**Hand-over: short servo motor, after the visit on Tuesday**

The customer sells servo drives under its own name and has its motors made under contract. Its users build labelling and pick-and-place machines, and today's motors are too long to fit behind their mounting plates. They need a short AC servo motor with an oil seal, a position encoder and no brake. Volume is 20,000 a year.

**Output:** 200 W at 3,000 rpm (0.637 N m), 1.91 N m peak, 5,000 rpm at most. The existing drive gives 200 V three-phase, 2.0 A continuous and 6.0 A peak.

**Shaft load:** 245 N radial, 22 mm in front of the mounting face, and 68 N thrust. The bearings should last 20,000 hours at rated speed with that load.

**Fixed interfaces**
- Flange 80 mm square, pilot 70 h7 and 3 mm high, four M6 cap screws on a 90 mm circle, fitted from behind.
- Shaft end 27 mm in front of the face, for a 5 x 5 key; 14 h6 over at least the first 20 mm, where the users' pulleys sit.
- Flying leads with the drive harness's 4-pole power plug and 6-pole signal plug.
- Position on a serial pair, 8,192 counts a turn, from a 5 V supply.

**Room and mass**
- At most 70 mm behind the mounting face.
- Lead exits on one side only, their rigid parts at most 20 mm beyond the flange's edge.
- At most 1.6 kg.

**Surroundings:** IP55, with gear oil splashing the shaft end. It runs continuously at rated torque, bolted to a 250 x 250 x 6 mm plate in air at 40 °C.

**Money:** works cost at most €75 with leads.

**Our side:** we are a small-motor maker. The assembly line can't measure and shim each motor. The customer also expects a longer, stronger version later, so tools bought now should serve that one too where they can.

**Design reasoning**

Lengths run backward from the mounting face.

## What the shaft asks for

1. **Torque.** 200 W at 314 rad/s is 0.637 N m. Seal, bearings and iron take an estimated 0.04 N m, so the air gap must give 0.68 N m at 2 A and 1.95 N m at 6 A, with hot magnets.

2. **Bearing loads.** The bearing centres lie at 8.5 and 43 mm. The rear one carries 245 × 30.5 / 34.5 = 217 N, the front one 245 + 217 = 462 N. Thrust of 68 N, plus 40 N from a spring behind the rear bearing, makes the front one's equivalent load 0.56 × 462 + 2 × 108 = 475 N. A 6202 (7.65 kN) lasts (7,650 / 475)³ = 4,180 million turns, or 23,000 hours at 3,000 rpm. A 6001 (5.1 kN) behind lasts (5,100 / 217)³ = 13,000 million turns, or 72,000 hours.

## Fitting a motor into 70 mm

3. **Wide and short.** Torque grows with the square of the bore and with the stack's length. I take a 36 mm bore and a 17 mm stack. A 30 mm bore would need 17 × (36/30)² = 24.5 mm of stack, and the motor would be 71 mm long.

4. **One coil on each tooth.** Twelve slots and eight poles keep the coil ends 4.6 mm high. A winding spread over several slots has crossing ends, at least twice as high; that makes about 73 mm.

5. **The seal sits in the pilot.** Its carrier ends flush with the pilot's nose, so the seal takes almost no length behind the face. The front bearing starts at 3 mm.

6. **A reflective encoder.** One chip lights the disc and reads it from the same side. A separate lamp with its lens needs about 8 mm in front of the disc, where I have 1.4; that would use up all the room left. It would also add a part to pay for and align. With 512 lines and 16 counts a line the chip gives 8,192 counts.

## A housing that can grow longer

7. **Three aluminium pieces and a cover.** A die-cast pot with the front bracket in one would save a joint, but its die would make only one length. I saw the frame from an extrusion between two die-cast brackets; for the longer motor the saw cuts a longer piece. In iron, the 0.3 kg of housing would weigh 0.8 kg and the motor 1.9 kg.

8. **Corners step in to 26 mm from the axis,** with R6 roots. A 10 mm M6 cap head clears them by about 0.7 mm. A 12 mm washer does not fit.

9. **Four M3 x 40 tie screws** hold the housing together. The rear bearing's load tries to open the front joint: 217 × 32.5 / 83 = 85 N on the worst screw, far below an M3's preload of about 2,000 N.

10. **The stack is shrunk in.** It measures 75.1 mm in a 75 H7 bore. In the widest bore the grip lasts for (0.1 − 0.03) / (75 × 11e-6) = 85 K above room temperature. Beyond that, a lug in an extruded groove takes the torque. The stack stretches the frame, so the rear register is wider, 75.4 mm, and is bored afterwards. Play in the two registers then shifts the rear bearing by at most 0.03 mm.

## Rotor and shaft

11. **Magnets outside, in two rows.** Each row has eight NdFeB arcs on a 28.5 mm core, and the rows are offset by 7.5° against cogging. Glass tape brings the rotor to 35.1 mm and leaves a gap of 0.45 mm. At 5,000 rpm a magnet pulls with 0.00165 × 524² × 0.0157 = 7 N, or 0.09 MPa on 82 mm² of glue, which holds several MPa even when hot.

12. **Sintered cores.** The press forms the ribs that space the magnets, so nothing is milled; this serves the cost. The press fit is 0.011 to 0.040 mm tight.

13. **A C45 shaft, thickest at its collar.** Bending at the front seat is 245 × 30.5 / 331 = 23 MPa. The circlip groove governs: 245 × 25 / 287 = 21 MPa, or 85 with a notch factor of 4; C45 endures about 250. The front bearing takes thrust both ways, between collar and circlip inside and between shoulder and retainer outside. The rear bearing slides under a 40 N wave washer, so heat can't jam it.

## Heat and live parts

14. **Resin round the winding.** At 2 A the copper loses 3 × 2² × 2.2 = 26 W cold, and about 36 W at 115 °C. Filled epoxy carries that to the frame, covers the live parts and holds the power cores in their notch. The price is that a failed winding means a new stator.

15. **A ring-shaped connection board** joins the coils on 24 pins. Hand-tied joints would cost labour and height.

## An encoder without shims

16. **The hub sits on a ground 1:10 taper,** drawn on by one M3 screw. The disc-to-chip gap is 1.3 mm as designed. Taper fit, draw and bearing play should keep it between 1.05 and 1.9 mm, and the chip reads from 1 to 2. That leaves only 0.05 mm at the narrow end and 0.1 mm at the wide end for the length tolerances of housing, shaft and encoder body; they must be added up before release, and the taper held closer if they need more. A cylindrical hub with a set screw would need gauging on every motor.

## Two leads on one side

17. **Power lead:** a die-cast outlet block and a gland nut. The block's recess sets the squeeze of its gasket. The nut's top stands 39.7 + 5.3 + 1.3 + 10.3 = 56.6 mm from the axis, 16.6 beyond the flange's edge.

18. **Encoder lead:** it leaves through the cover, with a rubber bush for the seal and a crimped ferrule inside for the pull.

## Making

- Die-cast A380, then machined and painted: both brackets, cover, outlet block.
- Extruded 6063-T6, sawn and machined: frame.
- Sintered: two rotor cores. Etched from FR4: connection board and encoder board.
- Stamped: 34 laminations of 0.5 mm, bearing retainer, balance rings. Die-cut: gasket, nameplate.
- Moulded: 24 tooth insulators, encoder body, gland nut, lead clamp; in rubber, gland insert and lead bush.
- Turned: shaft (then ground), seal carrier, encoder hub.
- Bought: bearings, seal, magnets, disc, chip, connectors, resin, screws.

## Assembly

1. Weld and line the stack, push the insulators and pins in, and wind.
2. Shrink the stack into the frame and bore the rear register. Thread nut, insert, outlet block and gasket onto the power lead, solder lead and board, test, and pot.
3. Press rings and cores on the shaft; glue, wrap and balance. Hang the retainer on, then fit bearings and circlip.
4. Put the rotor into the front bracket and screw the retainer down while it can still be reached.
5. Add stator, wave washer and rear bracket; tighten the tie screws.
6. Fit seal carrier, outlet, gland and earth terminal.
7. Fit encoder body, hub with disc, and board. Draw the encoder lead out through the cover until its ferrule stops, and clamp it. Plug it in with the cover held aside, hold the rotor with current and store the disc's angle to the magnets, then close the cover.

For service, four screws open the cover, and three release the seal carrier from the front.

## Check against the brief

| Target | Verdict |
|---|---|
| 0.637 and 1.91 N m at 2 and 6 A | To be tested. Estimates with magnets at 100 °C give 0.65 and 1.92 N m; end leakage isn't counted, so this is the weakest point. It must be calculated, and the stack lengthened if torque falls short |
| 5,000 rpm on 200 V | To be tested; the winding generates about 115 V between lines when cold |
| 245 N, 68 N, 20,000 h | Met for fatigue: 23,000 h by calculation, at the front bearing. The grease's life in a motor this hot is to be worked out from its maker's data and tested |
| Flange, pilot, bolts, shaft, key | Met; the 14 h6 part is 22.2 mm long, and no washers fit under the M6 heads |
| Plugs and 5 V serial pair | The plugs have 4 and 6 poles; their types are still to be matched to the harness with the customer. The serial pair is to be tested; the encoder board's regulator, controller and line driver aren't drawn yet, and need a rating above the 93 °C there |
| 8,192 counts | To be tested; disc and chip give the count, but the smallest gap is only 0.05 mm inside the chip's range, before length tolerances |
| 70 mm behind the face | Met: 63.5 mm |
| Lead exits on one side, 20 mm | Met: 16.6 mm |
| 1.6 kg | Met: 1.4 kg |
| IP55, oil at the shaft | To be tested; the frame's joints rely on evenly laid liquid sealant |
| Continuous duty at 40 °C | To be tested; estimated 115 °C in the winding and 93 °C round the encoder, whose chip is rated to 115 °C |
| €75 | Not costed; quotes for 20,000 a year have to settle it. Sintered cores, the one-chip encoder and cast brackets serve it |
| No shims on the line | To be tested with the same gap; the taper and the chip's range are meant to do without shims. Each disc is still centred on its hub under a microscope, which needs a bench off the line |
| Tools for a longer version | Met for the frame's extrusion die, the lamination die and the insulator mould |

design.py (build123d, millimetres) builds the pieces and their assembly, and ends with product, the parts list, where each made piece names the folder of its shop programs. Part 1 of 2:

FILE: design.py
"""Flat AC servo motor, 200 W, 80 mm flange: 12 slots, 8 poles, oil seal, optical encoder, two flying leads.

The pieces are drawn about the motor's axis, Z, which runs backward from the flange face; Y is up.
"""

import math

from build123d import *


# Flange: 80 square, pilot 70 h7, four M6 bolts on 90
FLANGE = 80
FLANGE_R = 8
FLANGE_T = 7
PILOT_D = 70
PILOT_H = 3
BOLT_PCD = 90
BOLT_D = 7
BOLT_ANGLE = 45
RECESS_D = 49
RECESS_Z = 1.2
AXIS_HEIGHT = FLANGE / 2

# Body: a square whose corners step in to clear the bolts
STEP = 26
STEP_R = 6
EDGE_R = 2.5
SEAM = 0.4  # chamfer on the frame's front edge
FRAME_START = 10.5
FRAME_END = 42
COVER_START = 48
COVER_END = 63.5
TIE_PCD = 83
TIE_ANGLE = 30
COVER_SCREW_ANGLE = 60
DOWEL_D = 2.5
DOWEL_L = 6
DOWEL_AT = (15, -37.3)
DOWEL_DEPTH = 3.7
DOWEL_TIGHT, DOWEL_CLEAR = 2.48, 2.6  # pressed into the frame, free in the brackets, which the registers centre

# Fits, threads and die casting
LEAD = 0.3  # lead-in chamfer
PLAY = 0.06  # on a pilot's radius, off the spigot
REGISTER_TIGHT, REGISTER_BAND = 0.01, (-0.01, 0.01)  # H7/k6, rounded to what a lathe holds, between frame and brackets: the rear bearing stays within 0.03 of the axis
GLUE = 0.04  # on a bonded diameter
STOCK = 0.5  # on cast faces that are machined
DRAFT = 1.5
CAST_R = 1
PITCH = {2: 0.4, 2.5: 0.45, 3: 0.5}
CLEAR = {2: 2.4, 2.5: 2.9, 3: 3.4}

# Bearings: 6202 locates, 6001 floats; both shielded and greased, with C3 clearance
FRONT_BEARING = (15, 21.4, 35, 11)  # bore, inner ring, outside, width
REAR_BEARING = (12, 17.1, 28, 8)
FRONT_BEARING_Z = 3
FRONT_BEARING_END = FRONT_BEARING_Z + FRONT_BEARING[3]
REAR_BEARING_Z = 39
REAR_BEARING_END = REAR_BEARING_Z + REAR_BEARING[3]
BEARING_TIGHT, BEARING_BAND = 0.005, (-0.004, 0.004)  # k5
WAVE_OD, WAVE_ID, WAVE_T, WAVE_H = 27.6, 23, 0.3, 1.4  # 2.7 high when free, 40 N as fitted
CLIP_GROOVE_D, CLIP_GROOVE_W, CLIP_T = 14.3, 1.1, 1  # DIN 471, 15 x 1
RETAINER_D, RETAINER_BORE, RETAINER_T = 48, 30, 1.5
RETAINER_ANGLE = 30
RETAINER_PINCH = 0.15  # the bearing stands so far out of its boss, so that the retainer springs onto the narrowest ring too
BOSS_END = FRONT_BEARING_END - RETAINER_PINCH
RETAINER_SINK = 4.5  # ISO 10642 M2

# Front bracket, inside
SHOULDER_BORE = 29
BOSS_D = 42
LUG_D = 6.5
RIB_W, RIB_TOP = 2.5, 5
POCKET_Z = 1.5
REGISTER_Z = 6
SMALL_DEPTH = 6.5  # of the blind M2 holes

# Oil seal and its carrier
SEAL_D, SEAL_W = 30, 4
SEAL_MOUTH = 20
CARRIER_BOSS_D = 34
CARRIER_T = 1.5
CARRIER_R = 0.8
CARRIER_PCD = 42
CARRIER_ANGLE = 90
CORD, CORD_DEPTH, CORD_ROOM = 1, 0.75, 1.4  # O-rings and their seats

# Shaft: 14 h6, with an open keyway for a 5 x 5 key to DIN 6885
SHAFT_D = 14
SHAFT_OUT = 27
SHAFT_CHAMFER = 0.5
KEY_W, KEY_DEPTH, KEY_L = 5, 3, 16
KEY_ANGLE = 70
CENTRE_D, CENTRE_SINK, CENTRE_DEPTH = 1.6, 3, 3.5  # centre hole, 60 degrees
SEAL_RAMP = (-4.8, -3.4)
SEAL_TRACK_D, SEAT_RAMP = 14.95, (0.5, 0.8)  # the seal's track lies within 15 h11, and the bearing passes over it without touching
COLLAR_D = 19
CORE_BORE = 16
CORE_TIGHT = 0.04  # ground h6 from this size, it is still tight in the widest H7 bore
STUB_D, STUB_START, SHAFT_END, STUB_TAPER = 9, 47.5, 53, 1 / 10  # the taper centres and squares the encoder's hub
STUB_HOLE_DEPTH = 8.5
RELIEF_W, RELIEF_DEPTH = 1, 0.25

# Stator: 12 coils of 95 turns, in star, 2.2 ohms a phase
# With the magnets at 100 C the air gap carries 0.69 N m at 2 A and 1.96 N m at 6 A, of which seal, bearings and iron take 0.04.
STATOR_D, STATOR_BORE = 75, 36
STATOR_TIGHT = 0.1  # grips until the frame passes 100 C
STACK_KEY_ANGLE, STACK_KEY_W, STACK_KEY_H, STACK_KEY_PLAY = 250, 3, 1, 0.15  # a lug on the stack, in a groove of the frame, clocks it and takes its torque
SHEET, SHEETS = 0.5, 34
STACK = SHEET * SHEETS
STACK_START = 20
STACK_END = STACK_START + STACK
STACK_MIDDLE = STACK_START + STACK / 2
TEETH = 12
TOOTH_PITCH = 360 / TEETH
TOOTH_ANGLE = TOOTH_PITCH / 2
TOOTH_W = 6.5
SHOE_AT, YOKE_AT = 19.5, 33  # along a tooth, from the axis
SLOT_MOUTH = 2.6
WELD_GROOVES, WELD_GROOVE_D = 4, 2

# Winding: paper lines each slot from lip to lip, and a moulded cap covers each end of each tooth
LINER_T, LINER_CUFF, LINER_START, LINER_R = 0.25, 2.5, 18.6, 0.5
INSULATOR_T, INSULATOR_LEG, INSULATOR_PLAY = 0.8, 3, 0.08
INNER_CHEEK_AT, INNER_CHEEK_H = 18.8, 2.8  # it carries the coil's two pins
CHEEK_T, CHEEK_W, CHEEK_H = 1, 16.4, 4.75  # the outer one carries the connection board
FINGER_T, FINGER_W, FINGER_H = 1.1, 3, 1.4  # twelve fingers centre that board
PLASTIC_DRAFT = 0.6
NEEDLE_LANE = 1.6  # between two coils
COIL_START, COIL_KNEE = 21.2, 29.3  # the coil grows with the slot as far as its knee
WIRE_D, WIRE_WRAP, WIRE_TAIL = 0.475, 1.2, 7
PIN_D, PIN_L, PIN_DEPTH, PIN_TIGHT, PIN_AT = 1, 6, 2, 0.01, (20, 2.4)  # its knurled foot bites into the plastic
RING_BOARD_D, RING_BOARD_BORE, RING_BOARD_T = 66.2, 37, 1
RING_BOARD_Z = STACK_END + LINER_T + CHEEK_H
PIN_HOLE = 1.3
PHASE_AT, PHASE_HOLE = 31.5, 1.2  # beyond the start pins of the first three coils
PHASE_TEETH = (105, 135, 165)
CORE_WIRE, CORE_PITCH, CORE_BEND = 1.5, 1.6, 4.6  # the power lead's cores
POTTING_BORE, POTTING_NOSE_BORE, POTTING_FLOOR = 36.4, 49.2, 15.8
POTTING_REAR_D, POTTING_END, POTTING_PLAY = 69.8, 45.4, 0.15  # 1 mm of resin or more lies over everything that is live
TOWER_D, TOWER_END = 6, 49.5  # a sleeve of resin takes the earth core through the rear bracket

# Rotor: two rows of eight magnets, north and south outward in turn
POLES = 8
SKEW = 7.5
CORE_D = 28.5
CORE_L = STACK / 2
CORE_RIB_W, CORE_RIB_H = 1.4, 0.6
MAGNET_T, MAGNET_EDGE, MAGNET_ARC = 3.1, 1.2, 39
MAGNET_L = CORE_L - 0.1
MAGNET_D = CORE_D + 2 * MAGNET_T
ROTOR_D = MAGNET_D + 0.4
BALANCE_T = 1.5
COLLAR_END = STACK_START - BALANCE_T

# Frame, inside
FRAME_BORE = 71
FRAME_SPIGOT_Z = 6.5
FRAME_HOLE = 3.6
REAR_REGISTER_D, REAR_REGISTER_Z = 75.4, 39  # wider than the stack's seat, so that it can be bored once the stack has stretched the frame
NOTCH_W, NOTCH_START, NOTCH_END = 7.7, 37.5, 45  # the power cores' way in, filled by a neck of resin
REAR_NOTCH_W = NOTCH_W + 2 * POTTING_PLAY

# Rear bracket, inside
BAND_DRAFT = 1
REAR_SPIGOT_Z = 39.5
WEB_Z = 45.8
DECK_D, DECK_Z = 71, 50
DECK_PLAY, DECK_LEAD, DECK_LEAD_ANGLE = 0.15, 0.8, 20  # the cover finds its spigot from 0.35 aside
REAR_BOSS_D, REAR_BOSS_Z = 34, 51.3
REAR_POCKET_Z = REAR_BEARING_END + WAVE_H
REAR_HOLE = 15
TIE_HEAD_D, TIE_SEAT_Z = 6, 44.7
EARTH_WAY, EARTH_WAY_D = (14.5, 27.5), 6.5  # passes the crimped ring terminal
EARTH_R, EARTH_ANGLE = 31, 0
TERMINAL_D, TERMINAL_T, TERMINAL_BARREL, TERMINAL_L = 5.7, 0.75, 3.3, 9
LOCK_WASHER_D, LOCK_WASHER_BORE, LOCK_WASHER_T = 6.2, 3.1, 0.8  # DIN 127 B, M3

# Encoder: one chip lights the disc and reads its reflection
HUB_D, HUB_FLANGE_D = 12, 22
HUB_START, HUB_FLANGE_Z, HUB_END = 48, 52, 55
HUB_FLOOR = SHAFT_END + 0.5  # the screw, tightened to 0.6 N m, draws the hub onto the taper, short of its floor
DISC_D, DISC_T, DISC_Z = 44, 1, 52.9
DISC_PLAY = 0.3  # room to centre the tracks, and a soft glue line
DISC_GAP = 1.3  # the chip reads from 1 to 2; the taper's fit, its draw and the bearing's play all widen the gap
TRACK_R, TRACK_ANGLE = 20, 330
ENCODER_D, ENCODER_WALL = 49.4, 1.5
ENCODER_TURN = 120  # the socket stands a third of a turn from the lead, whose cores so have slack
POST_PCD, POST_D, POST_ANGLE = 54, 6, 30
PEG_R, PEG_ANGLES, PEG_D, PEG_H, PEG_PLAY, PEG_POST_D = 25.5, (0, 195), 1.6, 1.6, 0.1, 3  # they locate the board, one way only
DETECTOR_W, DETECTOR_T = 5, 0.9
BOARD_D, BOARD_FLAT, BOARD_BORE, BOARD_T = 60, 24.7, 8, 1
BOARD_Z = DISC_Z + DISC_T + DISC_GAP + DETECTOR_T
BOARD_HOLE = 2.7
SOCKET, SOCKET_PITCH = (11.25, 6.1, 2), 1.5  # Molex Pico-Lock, 5 poles
SOCKET_ROOM, SOCKET_WINDOW = (9.6, 4.8, 1.4), (3, 1.5)  # a window in each side takes a latch
SOCKET_MOUTH = BOARD_FLAT - 0.8
PLUG_GRIP, LATCH_T, LATCH_BARB = 2, 0.5, 0.35
SIGNAL_WIRE, SIGNAL_BEND = 0.8, 2.5

# Encoder cover
COVER_WALL = 2.5
COVER_R = 0.8
COVER_DRAFT = 1.2
COVER_PILOT_Z = 50.5
COVER_SEAT_Z = 59.5
COVER_RECESS_R = 3.1
COVER_CORE_D, COVER_CORE_DEPTH = 4.6, 11

# Power outlet and gland
OUTLET_W = 20
OUTLET_START, OUTLET_END = 32.8, 47.8
OUTLET_H = 5.3
OUTLET_R = 0.8
OUTLET_LUG = 2.9
OUTLET_SCREW = (7.5, 45)
OUTLET_POCKET_R = 2.6
OUTLET_TAP_DEPTH = 4.5
OUTLET_Y, OUTLET_PLAY, MILLED_R = 39.7, 0.4, 1.65  # a flat on frame and rear bracket seats the block metal to metal
GASKET_W, GASKET_START, GASKET_END, GASKET_PLAY = 11, 34.3, 46.5, 0.1
GASKET_T, GASKET_FITTED = 2, 1.5  # 60 Shore A; the block's recess sets the squeeze, 120 N
GASKET_WINDOW, GASKET_WINDOW_Z = (7.4, 7.6), 39.7
GLAND_Z = 39.5
GLAND_THREAD, GLAND_PITCH = 12, 1  # M12 x 1
NECK_H, NECK_BORE, NECK_SEAT = 6.5, 7.4, 9
NECK_RELIEF_D, NECK_RELIEF_W = 10.6, 1.5
NUT_AF, NUT_HEX_H, NUT_D, NUT_H, NUT_R = 14, 5, 13.7, 10.3, 2
NUT_LIFT, NUT_WALL, NUT_ANGLE = 1.3, 1.3, 24
INSERT_D, INSERT_SQUEEZE = GLAND_THREAD - GLAND_PITCH, 0.7
POWER_D = 7

# Encoder lead clamp
CLAMP_Z = 54.3
CLAMP_W, CLAMP_L, CLAMP_H, CLAMP_R = 24, 10, 8.6, 1.5
CLAMP_NOSE_R = 3.5
CLAMP_Y = 39.4
CLAMP_SCREW_X = 8.7
CLAMP_SEAT_H, CLAMP_POCKET_W = 5.1, 6
CLAMP_TAP_DEPTH = 4.3  # blind, so that the encoder stays sealed
CLAMP_CORE_AT, CLAMP_CORE_D, CLAMP_CORE_H = (4.9, 2.7), 2, 3.6
CLAMP_PLAY = 0.15
SIGNAL_D = 5.5
BUSH_D, BUSH_H, BUSH_FITTED, BUSH_WAY = 8.5, 3, 2.5, 5.8
FERRULE_D, FERRULE_L, FERRULE_Y = 7.2, 3, 31.7  # crimped on the sheath, it bears on the cover's wall and takes a pull on the lead

PLATE, PLATE_R = (18, 32, 0.1), 1.5
POWER_PLUG, POWER_PLUG_AT = (28, 14, 14), (42, 72)
SIGNAL_PLUG, SIGNAL_PLUG_AT = (36, 18, 12), (76, 54)

ON = (Align.CENTER, Align.CENTER, Align.MIN)
FAR = FLANGE  # beyond every piece


def polar(r, angle):
    return r * math.cos(math.radians(angle)), r * math.sin(math.radians(angle))


def turned(u, v, angle):
    c, s = polar(1, angle)
    return u * c - v * s, u * s + v * c


def circle_of(pcd, count, angle):
    return [polar(pcd / 2, angle + k * 360 / count) for k in range(count)]


def lean(height, angle):
    return height * math.tan(math.radians(angle))


BOLTS = circle_of(BOLT_PCD, 4, BOLT_ANGLE)
TIES = circle_of(TIE_PCD, 4, TIE_ANGLE)
COVER_SCREWS = circle_of(TIE_PCD, 4, COVER_SCREW_ANGLE)
CARRIER_SCREWS = circle_of(CARRIER_PCD, 3, CARRIER_ANGLE)
RETAINER_SCREWS = circle_of(CARRIER_PCD, 3, RETAINER_ANGLE)
POSTS = circle_of(POST_PCD, 3, POST_ANGLE)
PEGS = [polar(PEG_R, angle) for angle in PEG_ANGLES]
EARTH_SCREW = polar(EARTH_R, EARTH_ANGLE)
TOOTH_ANGLES = [TOOTH_ANGLE + k * TOOTH_PITCH for k in range(TEETH)]
PINS = [(PIN_AT[0], side * PIN_AT[1]) for side in (-1, 1)]  # a coil's start and finish
PHASE_PADS = [turned(PHASE_AT, -PIN_AT[1], angle) for angle in PHASE_TEETH]


def body_outline(z):
    """The section that frame, brackets and cover share."""
    with BuildSketch(Plane.XY.offset(z)) as outline:
        Rectangle(FLANGE, 2 * STEP)
        Rectangle(2 * STEP, FLANGE)
        fillet([v for v in outline.vertices() if max(abs(v.X), abs(v.Y)) < STEP + 1], STEP_R)
        fillet([v for v in outline.vertices() if max(abs(v.X), abs(v.Y)) > FLANGE / 2 - 1], EDGE_R)
    return outline.sketch


def drafted_body(start, end, angle):
    with BuildPart() as body:
        extrude(body_outline(start), amount=end - start)
        draft(body.faces().sort_by(Axis.Z)[1:-1], Plane.XY.offset(start), angle)
    return body.part


def section(points, rounded=(), radius=CAST_R):
    """A half section (radius, z) to revolve about Z, with the numbered corners rounded."""
    with BuildSketch(Plane.XZ) as half:
        Polygon(*points, align=None)
        if rounded:
            fillet([half.vertices().sort_by_distance((*points[k], 0))[0] for k in rounded], radius)
    return half.sketch


def drilled(d, depth, core=None):
    """The half section of a blind hole from z = 0 down, ending in the point of its drill."""
    core = core or d
    return section([(0, 0), (d / 2, 0), (d / 2, -depth), *([(core / 2, -depth)] if core < d else []), (0, -depth - lean(core / 2, 31))])


def blind_hole(d, depth, core=None):
    with BuildPart() as hole:
        revolve(drilled(d, depth, core), Axis.Z)
    return hole.part


def cored_hole(start, end):
    with BuildPart() as hole:
        revolve(section([(0, start), (CLEAR[3] / 2 - 0.05, start), (1.25, (start + end) / 2), (CLEAR[3] / 2 - 0.05, end), (0, end)]), Axis.Z)
    return hole.part


def bent(corners, radius):
    """A wire's way through corners, each rounded to radius."""
    points, edges = [Vector(p) for p in corners], []
    start = points[0]
    for before, corner, after in zip(points, points[1:], points[2:]):
        into, out = (corner - before).normalized(), (after - corner).normalized()
        reach = lean(radius, into.get_angle(out) / 2)
        edges += [Edge.make_line(start, corner - into * reach), Edge.make_tangent_arc(corner - into * reach, into, corner + out * reach)]
        start = corner + out * reach
    return Wire([*edges, Edge.make_line(start, points[-1])])


def on_top(x, y, z):
    """A place on the motor's top, with its Z pointing up and its Y toward the flange."""
    return Location((x, y, z), (-90, 0, 0))


def facing_front(x, y, z):
    return Location((x, y, z), (180, 0, 0))


def stub_r(z):
    return (STUB_D - STUB_TAPER * (z - STUB_START)) / 2


# Turned contours, (radius, z)
FRONT_PILOT = [(PILOT_D / 2 - LEAD, -PILOT_H), (PILOT_D / 2, LEAD - PILOT_H), (PILOT_D / 2, 0)]
FRONT_RECESS = [(RECESS_D / 2 + 0.5, -PILOT_H), (RECESS_D / 2, 0.5 - PILOT_H), (RECESS_D / 2, RECESS_Z), (SHOULDER_BORE / 2, RECESS_Z), (SHOULDER_BORE / 2, FRONT_BEARING_Z + 1)]
FRONT_REGISTER = [(STATOR_D / 2 + LEAD, FRAME_START), (STATOR_D / 2, FRAME_START - LEAD), (STATOR_D / 2, REGISTER_Z), (FRAME_BORE / 2, REGISTER_Z)]
FRONT_SEAT = [(FRONT_BEARING[2] / 2 + 0.5, BOSS_END), (FRONT_BEARING[2] / 2, BOSS_END - 0.5), (FRONT_BEARING[2] / 2, FRONT_BEARING_Z), (SHOULDER_BORE / 2 - 1, FRONT_BEARING_Z)]
SPIGOT_R, REAR_SPIGOT_R = (STATOR_D + REGISTER_TIGHT) / 2, (REAR_REGISTER_D + REGISTER_TIGHT) / 2
FRAME_SPIGOT = [(SPIGOT_R - LEAD, FRAME_SPIGOT_Z), (SPIGOT_R, FRAME_SPIGOT_Z + LEAD), (SPIGOT_R, FRAME_START)]
FRAME_SEAT = [(STATOR_D / 2 + LEAD, FRAME_END), (STATOR_D / 2, FRAME_END - LEAD), (STATOR_D / 2, STACK_START), (FRAME_BORE / 2, STACK_START), (FRAME_BORE / 2, FRAME_SPIGOT_Z)]
REAR_REGISTER = [(REAR_REGISTER_D / 2 + LEAD, FRAME_END), (REAR_REGISTER_D / 2, FRAME_END - LEAD), (REAR_REGISTER_D / 2, REAR_REGISTER_Z), (FRAME_BORE / 2, REAR_REGISTER_Z)]
REAR_SPIGOT = [(REAR_SPIGOT_R - LEAD, REAR_SPIGOT_Z), (REAR_SPIGOT_R, REAR_SPIGOT_Z + LEAD), (REAR_SPIGOT_R, FRAME_END)]
REAR_SEAT = [(REAR_BEARING[2] / 2 + 0.5, REAR_SPIGOT_Z), (REAR_BEARING[2] / 2, REAR_SPIGOT_Z + 0.5), (REAR_BEARING[2] / 2, REAR_POCKET_Z), (REAR_HOLE / 2, REAR_POCKET_Z), (REAR_HOLE / 2, REAR_BOSS_Z)]
DECK_R, REAR_BOSS_R = (DECK_D - DECK_PLAY) / 2, (REAR_BOSS_D - 2 * PLAY) / 2
REAR_DECK = [(REAR_BOSS_R - LEAD, REAR_BOSS_Z), (REAR_BOSS_R, REAR_BOSS_Z - LEAD), (REAR_BOSS_R, DECK_Z), (DECK_R - lean(DECK_LEAD, DECK_LEAD_ANGLE), DECK_Z), (DECK_R, DECK_Z - DECK_LEAD), (DECK_R, COVER_START)]
COVER_MOUTH = [(DECK_D / 2 + CORD_ROOM, COVER_START), (DECK_D / 2 + CORD_ROOM, COVER_START + CORD_DEPTH), (DECK_D / 2 + 0.2, COVER_START + CORD_DEPTH), (DECK_D / 2, COVER_START + CORD_DEPTH + 0.2), (DECK_D / 2, COVER_PILOT_Z), (DECK_D / 2 - 1.5, COVER_PILOT_Z + 1.5)]
CARRIER_D = RECESS_D - 2 * PLAY
CARRIER_H = PILOT_H + RECESS_Z
CARRIER_BORE = [(SEAL_D / 2 + CORD_ROOM, 0), (SEAL_D / 2 + CORD_ROOM, CORD_DEPTH), (SEAL_D / 2, CORD_DEPTH), (SEAL_D / 2, CARRIER_H - LEAD), (SEAL_D / 2 + LEAD, CARRIER_H)]
HUB_R = (HUB_D - DISC_PLAY) / 2
HUB_FRONT = [(HUB_D / 2 - LEAD, HUB_START), (HUB_D / 2, HUB_START + LEAD), (HUB_D / 2, HUB_FLANGE_Z), (HUB_FLANGE_D / 2, HUB_FLANGE_Z), (HUB_FLANGE_D / 2, DISC_Z)]
HUB_BACK = [(HUB_R - LEAD, HUB_END), (HUB_R, HUB_END - LEAD), (HUB_R, DISC_Z), (HUB_FLANGE_D / 2, DISC_Z)]
HUB_BORE = [(stub_r(HUB_START) + LEAD, HUB_START), (stub_r(HUB_START + LEAD), HUB_START + LEAD), (stub_r(HUB_FLOOR), HUB_FLOOR), (CLEAR[3] / 2, HUB_FLOOR)]
NECK_TOP = OUTLET_H + NECK_H
NECK = [(GLAND_THREAD / 2 - 0.7, NECK_TOP), (GLAND_THREAD / 2, NECK_TOP - 0.7), (GLAND_THREAD / 2, OUTLET_H + NECK_RELIEF_W), (NECK_RELIEF_D / 2, OUTLET_H + NECK_RELIEF_W), (NECK_RELIEF_D / 2, OUTLET_H)]
NECK_WAY = [(NECK_SEAT / 2, NECK_TOP), (NECK_BORE / 2, NECK_TOP - (NECK_SEAT - NECK_BORE) / 2), (NECK_BORE / 2, 0)]

# The shaft's ground diameters: h6 output, the seal's track, k5 bearing seats, the cores' press fit, the hub's taper
OUTPUT_R, SEAL_TRACK_R, CORE_SEAT_R = SHAFT_D / 2, SEAL_TRACK_D / 2, (CORE_BORE + CORE_TIGHT) / 2
FRONT_SEAT_R, REAR_SEAT_R, STUB_R = (FRONT_BEARING[0] + BEARING_TIGHT) / 2, (REAR_BEARING[0] + BEARING_TIGHT) / 2, STUB_D / 2
SHAFT_FRONT = [(OUTPUT_R - SHAFT_CHAMFER, -SHAFT_OUT), (OUTPUT_R, SHAFT_CHAMFER - SHAFT_OUT), (OUTPUT_R, SEAL_RAMP[0]), (SEAL_TRACK_R, SEAL_RAMP[1]), (SEAL_TRACK_R, SEAT_RAMP[0]), (FRONT_SEAT_R, SEAT_RAMP[1]),
               (FRONT_SEAT_R, FRONT_BEARING_END), (COLLAR_D / 2, FRONT_BEARING_END)]
SHAFT_BACK = [(stub_r(SHAFT_END) - LEAD, SHAFT_END), (stub_r(SHAFT_END - LEAD), SHAFT_END - LEAD), (STUB_R, STUB_START), (REAR_SEAT_R - LEAD, STUB_START), (REAR_SEAT_R, STUB_START - LEAD), (REAR_SEAT_R, REAR_BEARING_Z),
              (CORE_SEAT_R - LEAD, REAR_BEARING_Z), (CORE_SEAT_R, REAR_BEARING_Z - 0.5), (CORE_SEAT_R, COLLAR_END), (COLLAR_D / 2, COLLAR_END)]
FRONT_GROOVES = [(CLIP_GROOVE_D / 2, FRONT_BEARING_Z - CLIP_GROOVE_W, FRONT_BEARING_Z), (FRONT_SEAT_R - RELIEF_DEPTH, FRONT_BEARING_END - RELIEF_W, FRONT_BEARING_END)]  # floor radius, from, to
BACK_GROOVES = [(STUB_R - RELIEF_DEPTH, STUB_START, STUB_START + RELIEF_W), (REAR_SEAT_R - RELIEF_DEPTH, REAR_BEARING_Z, REAR_BEARING_Z + RELIEF_W), (CORE_SEAT_R - RELIEF_DEPTH, COLLAR_END, COLLAR_END + RELIEF_W)]


def outlet_seat():
    with BuildPart() as seat:
        with BuildSketch(Plane(on_top(0, OUTLET_Y, OUTLET_START - OUTLET_PLAY))):
            RectangleRounded(OUTLET_W + 2 * OUTLET_PLAY, FAR, MILLED_R, align=(Align.CENTER, Align.MAX))
        extrude(amount=OUTLET_H)
    return seat.part


def front_casting():
    """The front bracket as it leaves the die."""
    face, back, top = -STOCK, FRAME_START + STOCK, BOSS_END + STOCK
    nose, floor, seat = -PILOT_H - STOCK, RECESS_Z - STOCK, FRONT_BEARING_Z + STOCK
    with BuildPart() as casting:
        with BuildSketch(Plane.XY.offset(face)):
            RectangleRounded(FLANGE, FLANGE, FLANGE_R)
        extrude(amount=FLANGE_T - face, taper=DRAFT)
        add(drafted_body(face, back, DRAFT))
        revolve(section([(0, nose), (PILOT_D / 2 + 0.35, nose), (PILOT_D / 2 + STOCK, face), (PILOT_D / 2 + 2, face), (0, 0)], (2,), 0.8), Axis.Z)
        # the hollow round the bearing boss
        pocket = [(0, back), (0, seat), (RECESS_D / 2 + 0.5, seat), (RECESS_D / 2 + 3, POCKET_Z), (PILOT_D / 2 - 2.5, POCKET_Z), (STATOR_D / 2 - 0.7, REGISTER_Z), (STATOR_D / 2 - 0.3, back)]
        revolve(section(pocket, (2, 3, 4, 5)), Axis.Z, mode=Mode.SUBTRACT)
        with BuildSketch(Plane.XY.offset(POCKET_Z - 0.5)):
            with PolarLocations((BOSS_D + PILOT_D + 3) / 4, 6, RETAINER_ANGLE):
                Rectangle((PILOT_D + 3 - BOSS_D) / 2, RIB_W + 0.5)
        extrude(amount=RIB_TOP - POCKET_Z + 0.5, taper=2 * DRAFT)
        with BuildSketch(Plane.XY.offset(seat - 0.5)) as boss:
            Circle(BOSS_D / 2 + 0.2)
            with Locations(*CARRIER_SCREWS, *RETAINER_SCREWS):
                Circle(LUG_D / 2)
            fillet(boss.vertices(), CAST_R)
        extrude(amount=top - seat + 0.5, taper=DRAFT)
        bore = [(0, nose), (RECESS_D / 2 - 0.35, nose), (RECESS_D / 2 - 0.7, floor), (SHOULDER_BORE / 2 - 0.35, floor), (SHOULDER_BORE / 2 - 0.65, seat),
                (FRONT_BEARING[2] / 2 - 0.85, seat), (FRONT_BEARING[2] / 2 - 0.3, top), (0, top)]
        revolve(section(bore, (2, 5), 0.8), Axis.Z, mode=Mode.SUBTRACT)
        with Locations(*[(x, y, face) for x, y in BOLTS]):
            Cone(BOLT_D / 2 - 0.75, BOLT_D / 2 - 0.25, FLANGE_T - face, align=ON, mode=Mode.SUBTRACT)
    return casting.part


def make_front_bracket():
    with BuildPart() as bracket:
        add(front_casting())
        revolve(section([*FRONT_RECESS[::-1], *FRONT_PILOT, (FAR, 0), (FAR, -FAR), (0, -FAR), (0, FRONT_RECESS[-1][1])]), Axis.Z, mode=Mode.SUBTRACT)
        revolve(section([(FAR, FRAME_START), *FRONT_REGISTER, (FRAME_BORE / 2, BOSS_END), *FRONT_SEAT, (0, FRONT_BEARING_Z), (0, FAR), (FAR, FAR)]), Axis.Z, mode=Mode.SUBTRACT)
        with Locations(*[facing_front(x, y, 0) for x, y in BOLTS]):
            CounterSinkHole(BOLT_D / 2, BOLT_D / 2 + LEAD, counter_sink_angle=90)
        with Locations(*[facing_front(x, y, 0) for x, y in TIES]):
            CounterSinkHole(3 / 2, 3 / 2 + LEAD, counter_sink_angle=90)
        with Locations(*[facing_front(x, y, RECESS_Z) for x, y in CARRIER_SCREWS], *[(x, y, BOSS_END) for x, y in RETAINER_SCREWS]):
            add(blind_hole(2, SMALL_DEPTH, 2 - PITCH[2]), mode=Mode.SUBTRACT)
        with Locations((*DOWEL_AT, FRAME_START)):
            add(blind_hole(DOWEL_CLEAR, DOWEL_DEPTH), mode=Mode.SUBTRACT)
    return bracket.part


def stack_key(play=0):
    """The stack's lug; with play, the groove that is extruded into the frame for it."""
    start, end = FRAME_BORE / 2 - 2, STATOR_D / 2 + STACK_KEY_H + 2 * play
    with BuildSketch() as key:
        with PolarLocations((start + end) / 2, 1, STACK_KEY_ANGLE):
            RectangleRounded(end - start, STACK_KEY_W + 2 * play, 0.5)
    return key.sketch


def make_frame():
    with BuildPart() as frame:
        extrude(body_outline(FRAME_START), amount=FRAME_END - FRAME_START)
        chamfer(frame.faces().sort_by(Axis.Z)[0].edges(), SEAM)
        revolve(section([(0, FRAME_SPIGOT_Z), *FRAME_SPIGOT, (0, FRAME_START)]), Axis.Z)
        with Locations(*TIES, *COVER_SCREWS):
            Hole(FRAME_HOLE / 2)
        extrude(stack_key(STACK_KEY_PLAY), amount=FRAME_END, mode=Mode.SUBTRACT)
        revolve(section([*FRAME_SEAT, (0, FRAME_SPIGOT_Z), (0, FRAME_END)]), Axis.Z, mode=Mode.SUBTRACT)
        with Locations((0, FLANGE / 2, NOTCH_START)):
            Box(NOTCH_W, NOTCH_W, FAR, align=ON, mode=Mode.SUBTRACT)
        with Locations(facing_front(*DOWEL_AT, FRAME_START), (*DOWEL_AT, FRAME_END)):
            add(blind_hole(DOWEL_TIGHT, DOWEL_DEPTH), mode=Mode.SUBTRACT)
        add(outlet_seat(), mode=Mode.SUBTRACT)
        revolve(section([*REAR_REGISTER, (FRAME_BORE / 2, FRAME_END)]), Axis.Z, mode=Mode.SUBTRACT)
    return frame.part


def rear_casting():
    """The rear bracket as it leaves the die."""
    face, back, nose = FRAME_END - STOCK, COVER_START + STOCK, REAR_SPIGOT_Z - STOCK
    deck, top, floor = DECK_Z + STOCK, REAR_BOSS_Z + STOCK, REAR_POCKET_Z - STOCK
    with BuildPart() as casting:
        add(drafted_body(face, back, BAND_DRAFT))
        rim = REAR_REGISTER_D / 2 + 1.3
        rounds = [(0, nose), (REAR_REGISTER_D / 2 + 0.35, nose), (REAR_REGISTER_D / 2 + STOCK, face), (rim, face), (rim, back), (DECK_D / 2 + STOCK, back), (DECK_D / 2 + 0.35, deck),
                  (REAR_BOSS_D / 2 + STOCK, deck), (REAR_BOSS_D / 2 + 0.35, top), (0, top)]
        revolve(section(rounds, (2, 5, 7), 0.6), Axis.Z)
        # the hollow for the coil ends and their board
        revolve(section([(REAR_BOSS_D / 2 - 0.4, nose), (REAR_BOSS_D / 2 + 0.1, WEB_Z), (FRAME_BORE / 2 - 0.8, WEB_Z), (FRAME_BORE / 2, nose)], (1, 2)), Axis.Z, mode=Mode.SUBTRACT)
        bore = [(0, nose), (REAR_BEARING[2] / 2 - 0.3, nose), (REAR_BEARING[2] / 2 - 0.8, floor), (REAR_HOLE / 2 - 0.65, floor), (REAR_HOLE / 2 - 0.35, top), (0, top)]
        revolve(section(bore, (2,), 0.8), Axis.Z, mode=Mode.SUBTRACT)
    return casting.part


def make_rear_bracket():
    with BuildPart() as bracket:
        add(rear_casting())
        revolve(section([(0, 0), (0, REAR_BOSS_Z), *REAR_SEAT[::-1], *REAR_SPIGOT, (FAR, FRAME_END), (FAR, 0)]), Axis.Z, mode=Mode.SUBTRACT)
        revolve(section([(0, REAR_BOSS_Z), *REAR_DECK, (FAR, COVER_START), (FAR, FAR), (0, FAR)]), Axis.Z, mode=Mode.SUBTRACT)
        with Locations(*[(x, y, COVER_START) for x, y in TIES]):
            CounterBoreHole(CLEAR[3] / 2, TIE_HEAD_D / 2, COVER_START - TIE_SEAT_Z)
        with Locations(*COVER_SCREWS, EARTH_SCREW):
            Hole(3 / 2)
        with Locations(*POSTS):
            Hole(2.5 / 2)
        with Locations((*EARTH_WAY, DECK_Z)):
            CounterSinkHole(EARTH_WAY_D / 2, EARTH_WAY_D / 2 + LEAD, counter_sink_angle=90)
        with Locations(DOWEL_AT):
            Hole(DOWEL_CLEAR / 2)
        add(outlet_seat(), mode=Mode.SUBTRACT)
        with Locations((0, FLANGE / 2 - 2, NOTCH_END)):
            Box(REAR_NOTCH_W, 12, FAR, align=(Align.CENTER, Align.CENTER, Align.MAX), mode=Mode.SUBTRACT)
        with Locations(*[on_top(side * OUTLET_SCREW[0], OUTLET_Y, OUTLET_SCREW[1]) for side in (-1, 1)]):
            add(blind_hole(2.5, OUTLET_TAP_DEPTH, 2.5 - PITCH[2.5]), mode=Mode.SUBTRACT)
    return bracket.part


def cover_casting():
    """The encoder cover as it leaves the die."""
    mouth, roof = COVER_START - STOCK, COVER_END - COVER_WALL
    x, y = polar(TIE_PCD / 2, COVER_SCREW_ANGLE)
    with BuildPart() as casting:
        add(drafted_body(mouth, COVER_END, COVER_DRAFT))
        fillet(casting.faces().sort_by(Axis.Z)[-1].edges(), COVER_R)
        for turn in range(0, 360, 90):  # the screw heads' recesses, open to the side and to the corner
            with BuildSketch(Plane.XY.rotated((0, 0, turn)).offset(COVER_SEAT_Z)) as recess:
                with Locations((x - COVER_RECESS_R, y - COVER_RECESS_R)):
                    RectangleRounded(4 * COVER_RECESS_R, 4 * COVER_RECESS_R, COVER_RECESS_R, align=Align.MIN)
            extrude(amount=COVER_END - COVER_SEAT_Z + 1, taper=-2 * DRAFT, mode=Mode.SUBTRACT)
        revolve(section([(0, mouth), (DECK_D / 2 - 0.3, mouth), (DECK_D / 2 - 0.9, roof), (0, roof)], (2,), 1.5), Axis.Z, mode=Mode.SUBTRACT)
        with Locations(*[(x, y, mouth) for x, y in TIES]):
            Cone(COVER_CORE_D / 2, COVER_CORE_D / 2 - lean(COVER_CORE_DEPTH, 2 * DRAFT), COVER_CORE_DEPTH, align=ON, mode=Mode.SUBTRACT)
        with Locations(*COVER_SCREWS):  # cored from both ends, drilled later
            add(cored_hole(mouth, COVER_SEAT_Z), mode=Mode.SUBTRACT)
    return casting.part


def make_encoder_cover():
    with BuildPart() as cover:
        add(cover_casting())
        revolve(section([(FAR, 0), (FAR, COVER_START), *COVER_MOUTH, (0, COVER_MOUTH[-1][1]), (0, 0)]), Axis.Z, mode=Mode.SUBTRACT)
        with Locations(*COVER_SCREWS):
            Hole(CLEAR[3] / 2)
        with BuildSketch(Plane(on_top(0, CLAMP_Y, CLAMP_Z))):  # the clamp's seat
            RectangleRounded(CLAMP_W + 2 * CLAMP_PLAY, CLAMP_L + 2 * CLAMP_PLAY, CLAMP_R + CLAMP_PLAY)
        extrude(amount=CLAMP_H, mode=Mode.SUBTRACT)
        with Locations(on_top(0, CLAMP_Y, CLAMP_Z)):
            CounterBoreHole(BUSH_WAY / 2, BUSH_D / 2, BUSH_FITTED, depth=CLAMP_H)
            with Locations((-CLAMP_SCREW_X, 0), (CLAMP_SCREW_X, 0)):
                add(blind_hole(2.5, CLAMP_TAP_DEPTH, 2.5 - PITCH[2.5]), mode=Mode.SUBTRACT)
    return cover.part


def make_shaft():
    cone = (CENTRE_SINK - CENTRE_D) / 2 / math.tan(math.radians(30))
    with BuildPart() as shaft:
        revolve(section([(0, -SHAFT_OUT), *SHAFT_FRONT, *SHAFT_BACK[::-1], (0, SHAFT_END)]), Axis.Z)
        for r, start, end in FRONT_GROOVES + BACK_GROOVES:
            revolve(section([(r, start), (r + 1, start), (r + 1, end), (r, end)]), Axis.Z, mode=Mode.SUBTRACT)
        with BuildSketch(Plane.YZ.offset(OUTPUT_R - KEY_DEPTH)):
            with Locations((0, -SHAFT_OUT)):
                SlotCenterToCenter(2 * KEY_L, KEY_W, rotation=90)
        extrude(amount=KEY_W, mode=Mode.SUBTRACT)
        with Locations(facing_front(0, 0, -SHAFT_OUT)):
            add(blind_hole(CENTRE_D, CENTRE_DEPTH), mode=Mode.SUBTRACT)
        with Locations((0, 0, -SHAFT_OUT)):
            Cone(CENTRE_SINK / 2, CENTRE_D / 2, cone, align=ON, mode=Mode.SUBTRACT)
        with Locations((0, 0, SHAFT_END)):
            add(blind_hole(3, STUB_HOLE_DEPTH, 3 - PITCH[3]), mode=Mode.SUBTRACT)
    return shaft.part


def core_outline():
    with BuildSketch() as outline:
        Circle(CORE_D / 2)
        with PolarLocations(CORE_D / 2, POLES, 180 / POLES):  # ribs that space the magnets
            RectangleRounded(2 * CORE_RIB_H, CORE_RIB_W, 0.3)
    return outline.sketch


def make_rotor_core():
    with BuildPart() as core:
        extrude(core_outline(), amount=CORE_L)
        Hole(CORE_BORE / 2)
        chamfer(core.edges().filter_by(GeomType.CIRCLE).filter_by(lambda edge: edge.is_closed), LEAD)
    return core.part


def make_magnet():
    inner, half = (CORE_D + GLUE) / 2, MAGNET_ARC / 2
    with BuildPart() as magnet:
        with BuildSketch():
            with BuildLine():
                ThreePointArc(polar(inner, -half), (inner, 0), polar(inner, half))
                Line(polar(inner, half), polar(inner + MAGNET_EDGE, half))
                ThreePointArc(polar(inner + MAGNET_EDGE, half), (MAGNET_D / 2, 0), polar(inner + MAGNET_EDGE, -half))
                Line(polar(inner + MAGNET_EDGE, -half), polar(inner, -half))
            make_face()
        extrude(amount=MAGNET_L)
    return magnet.part


def tube(outer, inner, length):
    with BuildPart() as piece:
        Cylinder(outer / 2, length, align=ON)
        Hole(inner / 2)
    return piece.part


def make_magnet_wrap():
    return tube(ROTOR_D, MAGNET_D, STACK + 2 * BALANCE_T)


def make_balance_ring():
    return tube(MAGNET_D - GLUE, CORE_BORE, BALANCE_T)


def slot_corners(inset=0):
    """One slot's corners, about the X axis, from the bore round to the bore; inset is the thickness of a lining."""
    c, s = polar(1, TOOTH_ANGLE)
    mouth, shoe, flank, yoke = SLOT_MOUTH / 2 - inset, SHOE_AT + inset, TOOTH_W / 2 + inset, YOKE_AT - inset
    side = [(STATOR_BORE / 2 - 1, mouth), ((shoe - mouth * s) / c, mouth), turned(shoe, -flank, TOOTH_ANGLE), turned(yoke, -flank, TOOTH_ANGLE)]
    return [*[(x, -y) for x, y in side], (yoke / c, 0), *side[::-1]]


def lined_slot(inset):
    """The slot as the creased paper follows it."""
    with BuildSketch() as slot:
        Polygon(*slot_corners(inset), align=None)
        fillet([v for v in slot.vertices() if abs(v.Y) > SLOT_MOUTH / 2 + 0.1], LINER_R - inset)
    return slot.sketch


def lamination_outline():
    with BuildSketch() as outline:
        Circle((STATOR_D + STATOR_TIGHT) / 2)
        add(stack_key())
        Circle(STATOR_BORE / 2, mode=Mode.SUBTRACT)
        with PolarLocations(0, TEETH):
            Polygon(*slot_corners(), align=None, mode=Mode.SUBTRACT)
    return outline.sketch


def make_stator_lamination():
    with BuildPart() as lamination:
        extrude(lamination_outline(), amount=SHEET)
        with PolarLocations(STATOR_D / 2, WELD_GROOVES, TOOTH_ANGLE):
            Hole(WELD_GROOVE_D / 2)
    return lamination.part


COIL_END = YOKE_AT - LINER_T - INSULATOR_PLAY - CHEEK_T
COIL_CORE = (TOOTH_W + 2 * LINER_T, STACK + 2 * (LINER_T + INSULATOR_T))
INSULATOR_Z = STACK / 2 + LINER_T  # from the middle of the stack
PIN_Z = INSULATOR_Z + INNER_CHEEK_H - PIN_DEPTH


def lane_at(u):
    """How far from a tooth's middle the winding needle's lane begins."""
    return lean(u, TOOTH_ANGLE) - NEEDLE_LANE / 2 / math.cos(math.radians(TOOTH_ANGLE))


def make_slot_liner():
    """About the middle of the stack; at both ends its cuffs are folded over the teeth, under the insulators."""
    start, end = SHOE_AT + LINER_R, YOKE_AT - LINER_R
    with BuildPart() as liner:
        with BuildSketch():
            add(lined_slot(0))
            add(lined_slot(LINER_T), mode=Mode.SUBTRACT)
            Rectangle(2 * LINER_START, FAR, mode=Mode.SUBTRACT)
        extrude(amount=STACK / 2, both=True)
        with BuildSketch(Plane.XY.offset(STACK / 2), Plane.XY.offset(-INSULATOR_Z)):
            for side in (-1, 1):
                with Locations(Rot(0, 0, side * TOOTH_ANGLE) * Pos((start + end) / 2, side * (LINER_CUFF - TOOTH_W - LINER_T) / 2)):
                    Rectangle(end - start, LINER_CUFF + LINER_T)
        extrude(amount=LINER_T)
    return liner.part


def tooth_cap(taper):
    finger = RING_BOARD_D / 2 + INSULATOR_PLAY
    with BuildSketch() as inner:
        Polygon(*[(u, side * lane_at(u)) for u, side in ((INNER_CHEEK_AT, -1), (COIL_START, -1), (COIL_START, 1), (INNER_CHEEK_AT, 1))], align=None)
    with BuildSketch() as outer:
        with Locations((COIL_END, 0)):
            Rectangle(CHEEK_T, CHEEK_W, align=(Align.MIN, Align.CENTER))
            Rectangle(finger + FINGER_T + 0.1 - COIL_END, FINGER_W + 0.2, align=(Align.MIN, Align.CENTER))
    with BuildPart() as cap:
        with BuildSketch():
            with Locations(((COIL_START + COIL_END) / 2, 0)):
                Rectangle(COIL_END - COIL_START + CHEEK_T, COIL_CORE[0])
        extrude(amount=INSULATOR_T, taper=taper)
        extrude(inner.sketch, amount=INNER_CHEEK_H, taper=taper)
        extrude(outer.sketch, amount=CHEEK_H, taper=taper)
        with BuildSketch(Plane.XY.offset(CHEEK_H)):
            with Locations((finger, 0)):
                Rectangle(FINGER_T, FINGER_W, align=(Align.MIN, Align.CENTER))
        extrude(amount=FINGER_H, taper=10 * taper)
        with BuildSketch(Plane.XY.rotated((180, 0, 0))):  # four legs, which reach into the slots inside the paper
            add([inner.sketch, outer.sketch])
            Rectangle(2 * FAR, COIL_CORE[0] + 2 * INSULATOR_PLAY, mode=Mode.SUBTRACT)
            Rectangle(2 * (SHOE_AT + LINER_T + INSULATOR_PLAY), FAR, mode=Mode.SUBTRACT)
        extrude(amount=INSULATOR_LEG, taper=taper)
    return cap.part


def make_tooth_insulator():
    """z = 0 lies on the liners' cuffs, the tooth runs along X. Only the rear ones get pins."""
    with BuildPart() as insulator:
        add(tooth_cap(PLASTIC_DRAFT))
        with Locations(*[(u, v, INNER_CHEEK_H) for u, v in PINS]):
            Hole((PIN_D - PIN_TIGHT) / 2, PIN_DEPTH)
    return insulator.part


def coil_body():
    top = INSULATOR_Z + INNER_CHEEK_H
    with BuildPart() as body:
        for at in (COIL_START, COIL_KNEE, COIL_END):
            build = lane_at(min(at, COIL_KNEE)) - COIL_CORE[0] / 2
            with BuildSketch(Plane.YZ.offset(at)):
                RectangleRounded(COIL_CORE[0] + 2 * build, COIL_CORE[1] + 2 * build, build + 0.3)
        loft(ruled=True)
        with Locations(*[(u, v, top) for u, v in PINS]):  # start and finish, wrapped round their pins
            Cylinder(PIN_D / 2 + WIRE_D, WIRE_WRAP, align=ON)
        with Locations(*[Location((u, v, top + WIRE_D), (0, 90, 0)) for u, v in PINS]):
            Cylinder(WIRE_D / 2, WIRE_TAIL, align=ON)
    return body.part


def make_coil():
    """The winding as one body, about the middle of the stack"""
    with BuildPart() as coil:
        add(coil_body())
        Box(2 * FAR, *COIL_CORE, mode=Mode.SUBTRACT)
        with Locations(*PINS):
            Hole((PIN_D + GLUE) / 2)
    return coil.part


SHEATH_END = OUTLET_Y + 4.8  # where the power lead's cores part
CORE_Z = RING_BOARD_Z + RING_BOARD_T + CORE_PITCH / 2


def power_cores():
    """U, V, W and earth: side by side through the notch, then flat over the connection board."""
    lanes = [(k - 1.5) * CORE_PITCH for k in range(4)]
    barrel = [(*turned(EARTH_R, v, EARTH_ANGLE), DECK_Z + TERMINAL_BARREL / 2) for v in (TERMINAL_L + CORE_BEND, TERMINAL_L)]
    flat = [[(lanes[0], 32.3), PHASE_PADS[0]], [(lanes[1], 29), (-12, 29), PHASE_PADS[1]], [(lanes[2], 27), (-12, 27), (-23, 19), PHASE_PADS[2]], [(lanes[3], EARTH_WAY[1]), EARTH_WAY]]
    beyond = [[], [], [], [(*EARTH_WAY, TOWER_END + CORE_BEND), (25.5, 20.5, 53), *barrel]]
    return [bent([(x, SHEATH_END, GLAND_Z + 0.4), (x, SHEATH_END - 2, GLAND_Z + 0.4), (x, 37.2, CORE_Z), *[(*at, CORE_Z) for at in run], *rest], CORE_BEND) for x, run, rest in zip(lanes, flat, beyond)]


def signal_cores():
    """From the ferrule round the encoder, outside a post, to the plug: long enough to plug in with the cover lifted aside."""
    cores = []
    for k in range(5):
        z, across, top = CLAMP_Z + (1.5 - k) * SIGNAL_WIRE, (2 - k) * SOCKET_PITCH, BOARD_Z + BOARD_T + SOCKET[2] / 2
        plug = [(*turned(across, y, ENCODER_TURN), top) for y in (SOCKET_MOUTH + PLUG_GRIP + SIGNAL_BEND + 0.6 + k * SIGNAL_WIRE, SOCKET_MOUTH + PLUG_GRIP)]
        cores.append(bent([(0, FERRULE_Y + FERRULE_L / 2, z), (0, FERRULE_Y - 3, z), *[(*polar(33, angle), z) for angle in (119.5, 150, 175)], *plug], SIGNAL_BEND))
    return cores

def make_potting():
    """The resin, cast under vacuum round coils, pins, board and cores; its nose carries the coil ends' heat into the frame's front."""
    step, rim = REAR_REGISTER_Z, POTTING_REAR_D / 2
    with BuildPart() as wound:
        add(coil_body())
        with Locations(facing_front(0, 0, -INSULATOR_Z), (0, 0, INSULATOR_Z)):
            add(tooth_cap(0))
        with Locations(((SHOE_AT + YOKE_AT) / 2, 0)):
            Box(YOKE_AT - SHOE_AT - LINER_R, COIL_CORE[0], 2 * INSULATOR_Z)
        with Locations(*[(u, v, PIN_Z) for u, v in PINS]):
            Cylinder(PIN_D / 2, PIN_L, align=ON)
    with BuildSketch(Plane.XY.offset(STACK_START)) as iron:
        Circle(FLANGE / 2)
        with PolarLocations(0, TEETH):
            add(lined_slot(LINER_T), mode=Mode.SUBTRACT)
    with BuildPart() as potting:
        revolve(section([(POTTING_BORE / 2, POTTING_FLOOR), (POTTING_NOSE_BORE / 2, POTTING_FLOOR), (POTTING_NOSE_BORE / 2, FRAME_SPIGOT_Z), (FRAME_BORE / 2, FRAME_SPIGOT_Z), (FRAME_BORE / 2, STACK_END),
                         (STATOR_D / 2, STACK_END), (STATOR_D / 2, step), (rim, step), (rim - 0.5, POTTING_END - 0.5), (rim - 1, POTTING_END), (POTTING_BORE / 2, POTTING_END)]), Axis.Z)
        with Locations((0, OUTLET_Y, NOTCH_START)):
            Box(NOTCH_W, OUTLET_Y - YOKE_AT, NOTCH_END - POTTING_PLAY - NOTCH_START, align=(Align.CENTER, Align.MAX, Align.MIN))
        with Locations((*EARTH_WAY, CORE_Z)):
            Cone(TOWER_D / 2, TOWER_D / 2 - LEAD, TOWER_END - CORE_Z, align=ON)
        extrude(iron.sketch, amount=STACK, mode=Mode.SUBTRACT)
        with Locations((0, 0, STACK_MIDDLE)):
            with PolarLocations(0, TEETH, TOOTH_ANGLE):
                add(wound.part, mode=Mode.SUBTRACT)
        with Locations((0, 0, RING_BOARD_Z)):
            add(tube(RING_BOARD_D, RING_BOARD_BORE, RING_BOARD_T), mode=Mode.SUBTRACT)
        for core in power_cores():
            with BuildSketch(Plane(core @ 0, z_dir=core % 0)):
                Circle(CORE_WIRE / 2)
            sweep(path=core, mode=Mode.SUBTRACT)
    return potting.part


def make_connection_board():
    with BuildPart() as board:
        add(tube(RING_BOARD_D, RING_BOARD_BORE, RING_BOARD_T))
        with PolarLocations(0, TEETH, TOOTH_ANGLE):
            with Locations(*PINS):
                Hole(PIN_HOLE / 2)
        with Locations(*PHASE_PADS):
            Hole(PHASE_HOLE / 2)
    return board.part


def make_bearing_retainer():
    with BuildPart() as retainer:
        add(tube(RETAINER_D, RETAINER_BORE, RETAINER_T))
        with Locations(*[(x, y, RETAINER_T) for x, y in RETAINER_SCREWS]):
            CounterSinkHole(CLEAR[2] / 2, RETAINER_SINK / 2, counter_sink_angle=90)
    return retainer.part


def make_seal_carrier():
    """z = 0 lies on the floor of the pilot's recess, the boss points out of the motor."""
    outside = [(CARRIER_BOSS_D / 2, CARRIER_H), (CARRIER_BOSS_D / 2, CARRIER_T), (CARRIER_D / 2 - LEAD, CARRIER_T), (CARRIER_D / 2, CARRIER_T - LEAD), (CARRIER_D / 2, LEAD), (CARRIER_D / 2 - LEAD, 0)]
    with BuildPart() as carrier:
        revolve(section([*outside, *CARRIER_BORE], (0, 1), CARRIER_R), Axis.Z)
        with Locations(*CARRIER_SCREWS):
            Hole(CLEAR[2] / 2)
    return carrier.part


def make_encoder_hub():
    with BuildPart() as hub:
        revolve(section([*HUB_FRONT, *HUB_BACK[-2::-1], (CLEAR[3] / 2, HUB_END), *HUB_BORE[::-1]]), Axis.Z)
    return hub.part


def make_encoder_body():
    """z = 0 lies on the rear bracket; the board closes the top."""
    high, r = BOARD_Z - DECK_Z, ENCODER_D / 2
    slope = lean(high, 1)
    with BuildPart() as body:
        cup = [(REAR_BOSS_D / 2 + LEAD, 0), (r, 0), (r - slope, high), (r - ENCODER_WALL, high), (r - ENCODER_WALL - slope, ENCODER_WALL), (REAR_BOSS_D / 2 + 0.03, ENCODER_WALL), (REAR_BOSS_D / 2, LEAD)]
        revolve(section(cup, (4,), 0.5), Axis.Z)
        with Locations(*POSTS):
            Cone(POST_D / 2 + slope, POST_D / 2, high, align=ON)
        with Locations(*POSTS):
            Cone(BOARD_HOLE / 2, BOARD_HOLE / 2 + slope, high, align=ON, mode=Mode.SUBTRACT)
        with Locations(*PEGS):
            Cone(PEG_POST_D / 2 + slope, PEG_POST_D / 2, high, align=ON)
        with Locations(*[(x, y, high) for x, y in PEGS]):
            Cone(PEG_D / 2, PEG_D / 2 - lean(PEG_H, 1), PEG_H, align=ON)
        chamfer(body.edges().group_by(Axis.Z)[-1], LEAD)
    return body.part


def make_encoder_board():
    with BuildPart() as board:
        with BuildSketch():
            Circle(BOARD_D / 2)
            with Locations((0, BOARD_FLAT)):
                Rectangle(BOARD_D, BOARD_D, align=(Align.CENTER, Align.MIN), mode=Mode.SUBTRACT)
        extrude(amount=BOARD_T)
        Hole(BOARD_BORE / 2)
        with Locations(*POSTS):
            Hole(BOARD_HOLE / 2)
        with Locations(*PEGS):
            Hole((PEG_D + PEG_PLAY) / 2)
    return board.part


OUTLET_L, GASKET_L = OUTLET_END - OUTLET_START, GASKET_END - GASKET_START
GASKET_MIDDLE = (0, GLAND_Z - GASKET_START - GASKET_L / 2)
OUTLET_MIDDLE = (0, GLAND_Z - OUTLET_START - OUTLET_L / 2)
OUTLET_HOLES = [(side * OUTLET_SCREW[0], GLAND_Z - OUTLET_SCREW[1]) for side in (-1, 1)]


def outlet_casting():
    """The outlet block as it leaves the die: z = 0 lies on its seat, the lead rises along Z."""
    top, deck = NECK_TOP + STOCK, OUTLET_H + 0.3
    with BuildPart() as casting:
        with BuildSketch(Plane.XY.offset(-STOCK)):
            with Locations(OUTLET_MIDDLE):
                RectangleRounded(OUTLET_W, OUTLET_L, OUTLET_R)
        extrude(amount=deck + STOCK, taper=DRAFT)
        with BuildSketch(Plane.XY.offset(OUTLET_LUG)):  # the screw heads' corners
            for x, y in OUTLET_HOLES:
                with Locations((x + math.copysign(OUTLET_POCKET_R, x), y - OUTLET_POCKET_R)):
                    RectangleRounded(4 * OUTLET_POCKET_R, 4 * OUTLET_POCKET_R, OUTLET_POCKET_R)
        extrude(amount=OUTLET_H, taper=-DRAFT, mode=Mode.SUBTRACT)
        with Locations((0, 0, deck)):
            Cone(GLAND_THREAD / 2 + 0.4, GLAND_THREAD / 2 + 0.2, top - deck, align=ON)
        with Locations((0, 0, -STOCK)):
            Cone(NECK_BORE / 2 - 0.85, NECK_BORE / 2 - 0.25, top + STOCK, align=ON, mode=Mode.SUBTRACT)
    return casting.part


def make_outlet_block():
    with BuildPart() as block:
        add(outlet_casting())
        revolve(section([*NECK_WAY[::-1], *NECK, (FAR, OUTLET_H), (FAR, 0)]), Axis.Z, mode=Mode.INTERSECT)
        with Locations(*OUTLET_HOLES):
            Hole(CLEAR[2.5] / 2)
        with BuildSketch():
            with Locations(GASKET_MIDDLE):
                RectangleRounded(GASKET_W + 2 * GASKET_PLAY, GASKET_L + 2 * GASKET_PLAY, MILLED_R)
        extrude(amount=GASKET_FITTED, mode=Mode.SUBTRACT)
    return block.part


def make_outlet_gasket():
    """It lies on frame, rear bracket and the neck of resin between them."""
    with BuildPart() as gasket:
        with BuildSketch():
            with Locations(GASKET_MIDDLE):
                RectangleRounded(GASKET_W, GASKET_L, MILLED_R - GASKET_PLAY)
            with Locations((0, GLAND_Z - GASKET_WINDOW_Z)):
                RectangleRounded(*GASKET_WINDOW, MILLED_R, mode=Mode.SUBTRACT)
        extrude(amount=GASKET_T)
    return gasket.part


INSERT_START, INSERT_END = NECK_H - NUT_LIFT, NUT_H - NUT_WALL
NUT_THREAD_L = INSERT_START + 1.2


def nut_moulding():
    """The gland nut as it leaves the mould."""
    slope = lean(NUT_H, PLASTIC_DRAFT)
    with BuildPart() as nut:
        with BuildSketch():
            RegularPolygon(NUT_AF / 2, 6, major_radius=False)
        extrude(amount=NUT_HEX_H, taper=PLASTIC_DRAFT)
        revolve(section([(0, 0), (NUT_D / 2 + slope, 0), (NUT_D / 2, NUT_H), (0, NUT_H)], (2,), NUT_R), Axis.Z)
        hollow = [(0, 0), (INSERT_D / 2 + 0.07, 0), (INSERT_D / 2, INSERT_END - 1), (INSERT_D / 2 - 1, INSERT_END), (NECK_BORE / 2, INSERT_END), (NECK_BORE / 2, NUT_H), (0, NUT_H)]
        revolve(section(hollow), Axis.Z, mode=Mode.SUBTRACT)
    return nut.part


def make_gland_nut():
    with BuildPart() as nut:
        add(nut_moulding())
        Cylinder(GLAND_THREAD / 2, NUT_THREAD_L, align=ON, mode=Mode.SUBTRACT)
    return nut.part


def make_gland_insert():
    """In the nut's coordinates; longer than its room, so that the nut squeezes it onto the lead."""
    nose, end = (NECK_SEAT - NECK_BORE) / 2, INSERT_END + INSERT_SQUEEZE
    with BuildPart() as insert:
        revolve(section([(POWER_D / 2, INSERT_START - nose), (NECK_BORE / 2, INSERT_START - nose), (NECK_SEAT / 2, INSERT_START), (INSERT_D / 2, INSERT_START), (INSERT_D / 2, end - 1), (INSERT_D / 2 - 1, end), (POWER_D / 2, end)]), Axis.Z)
    return insert.part
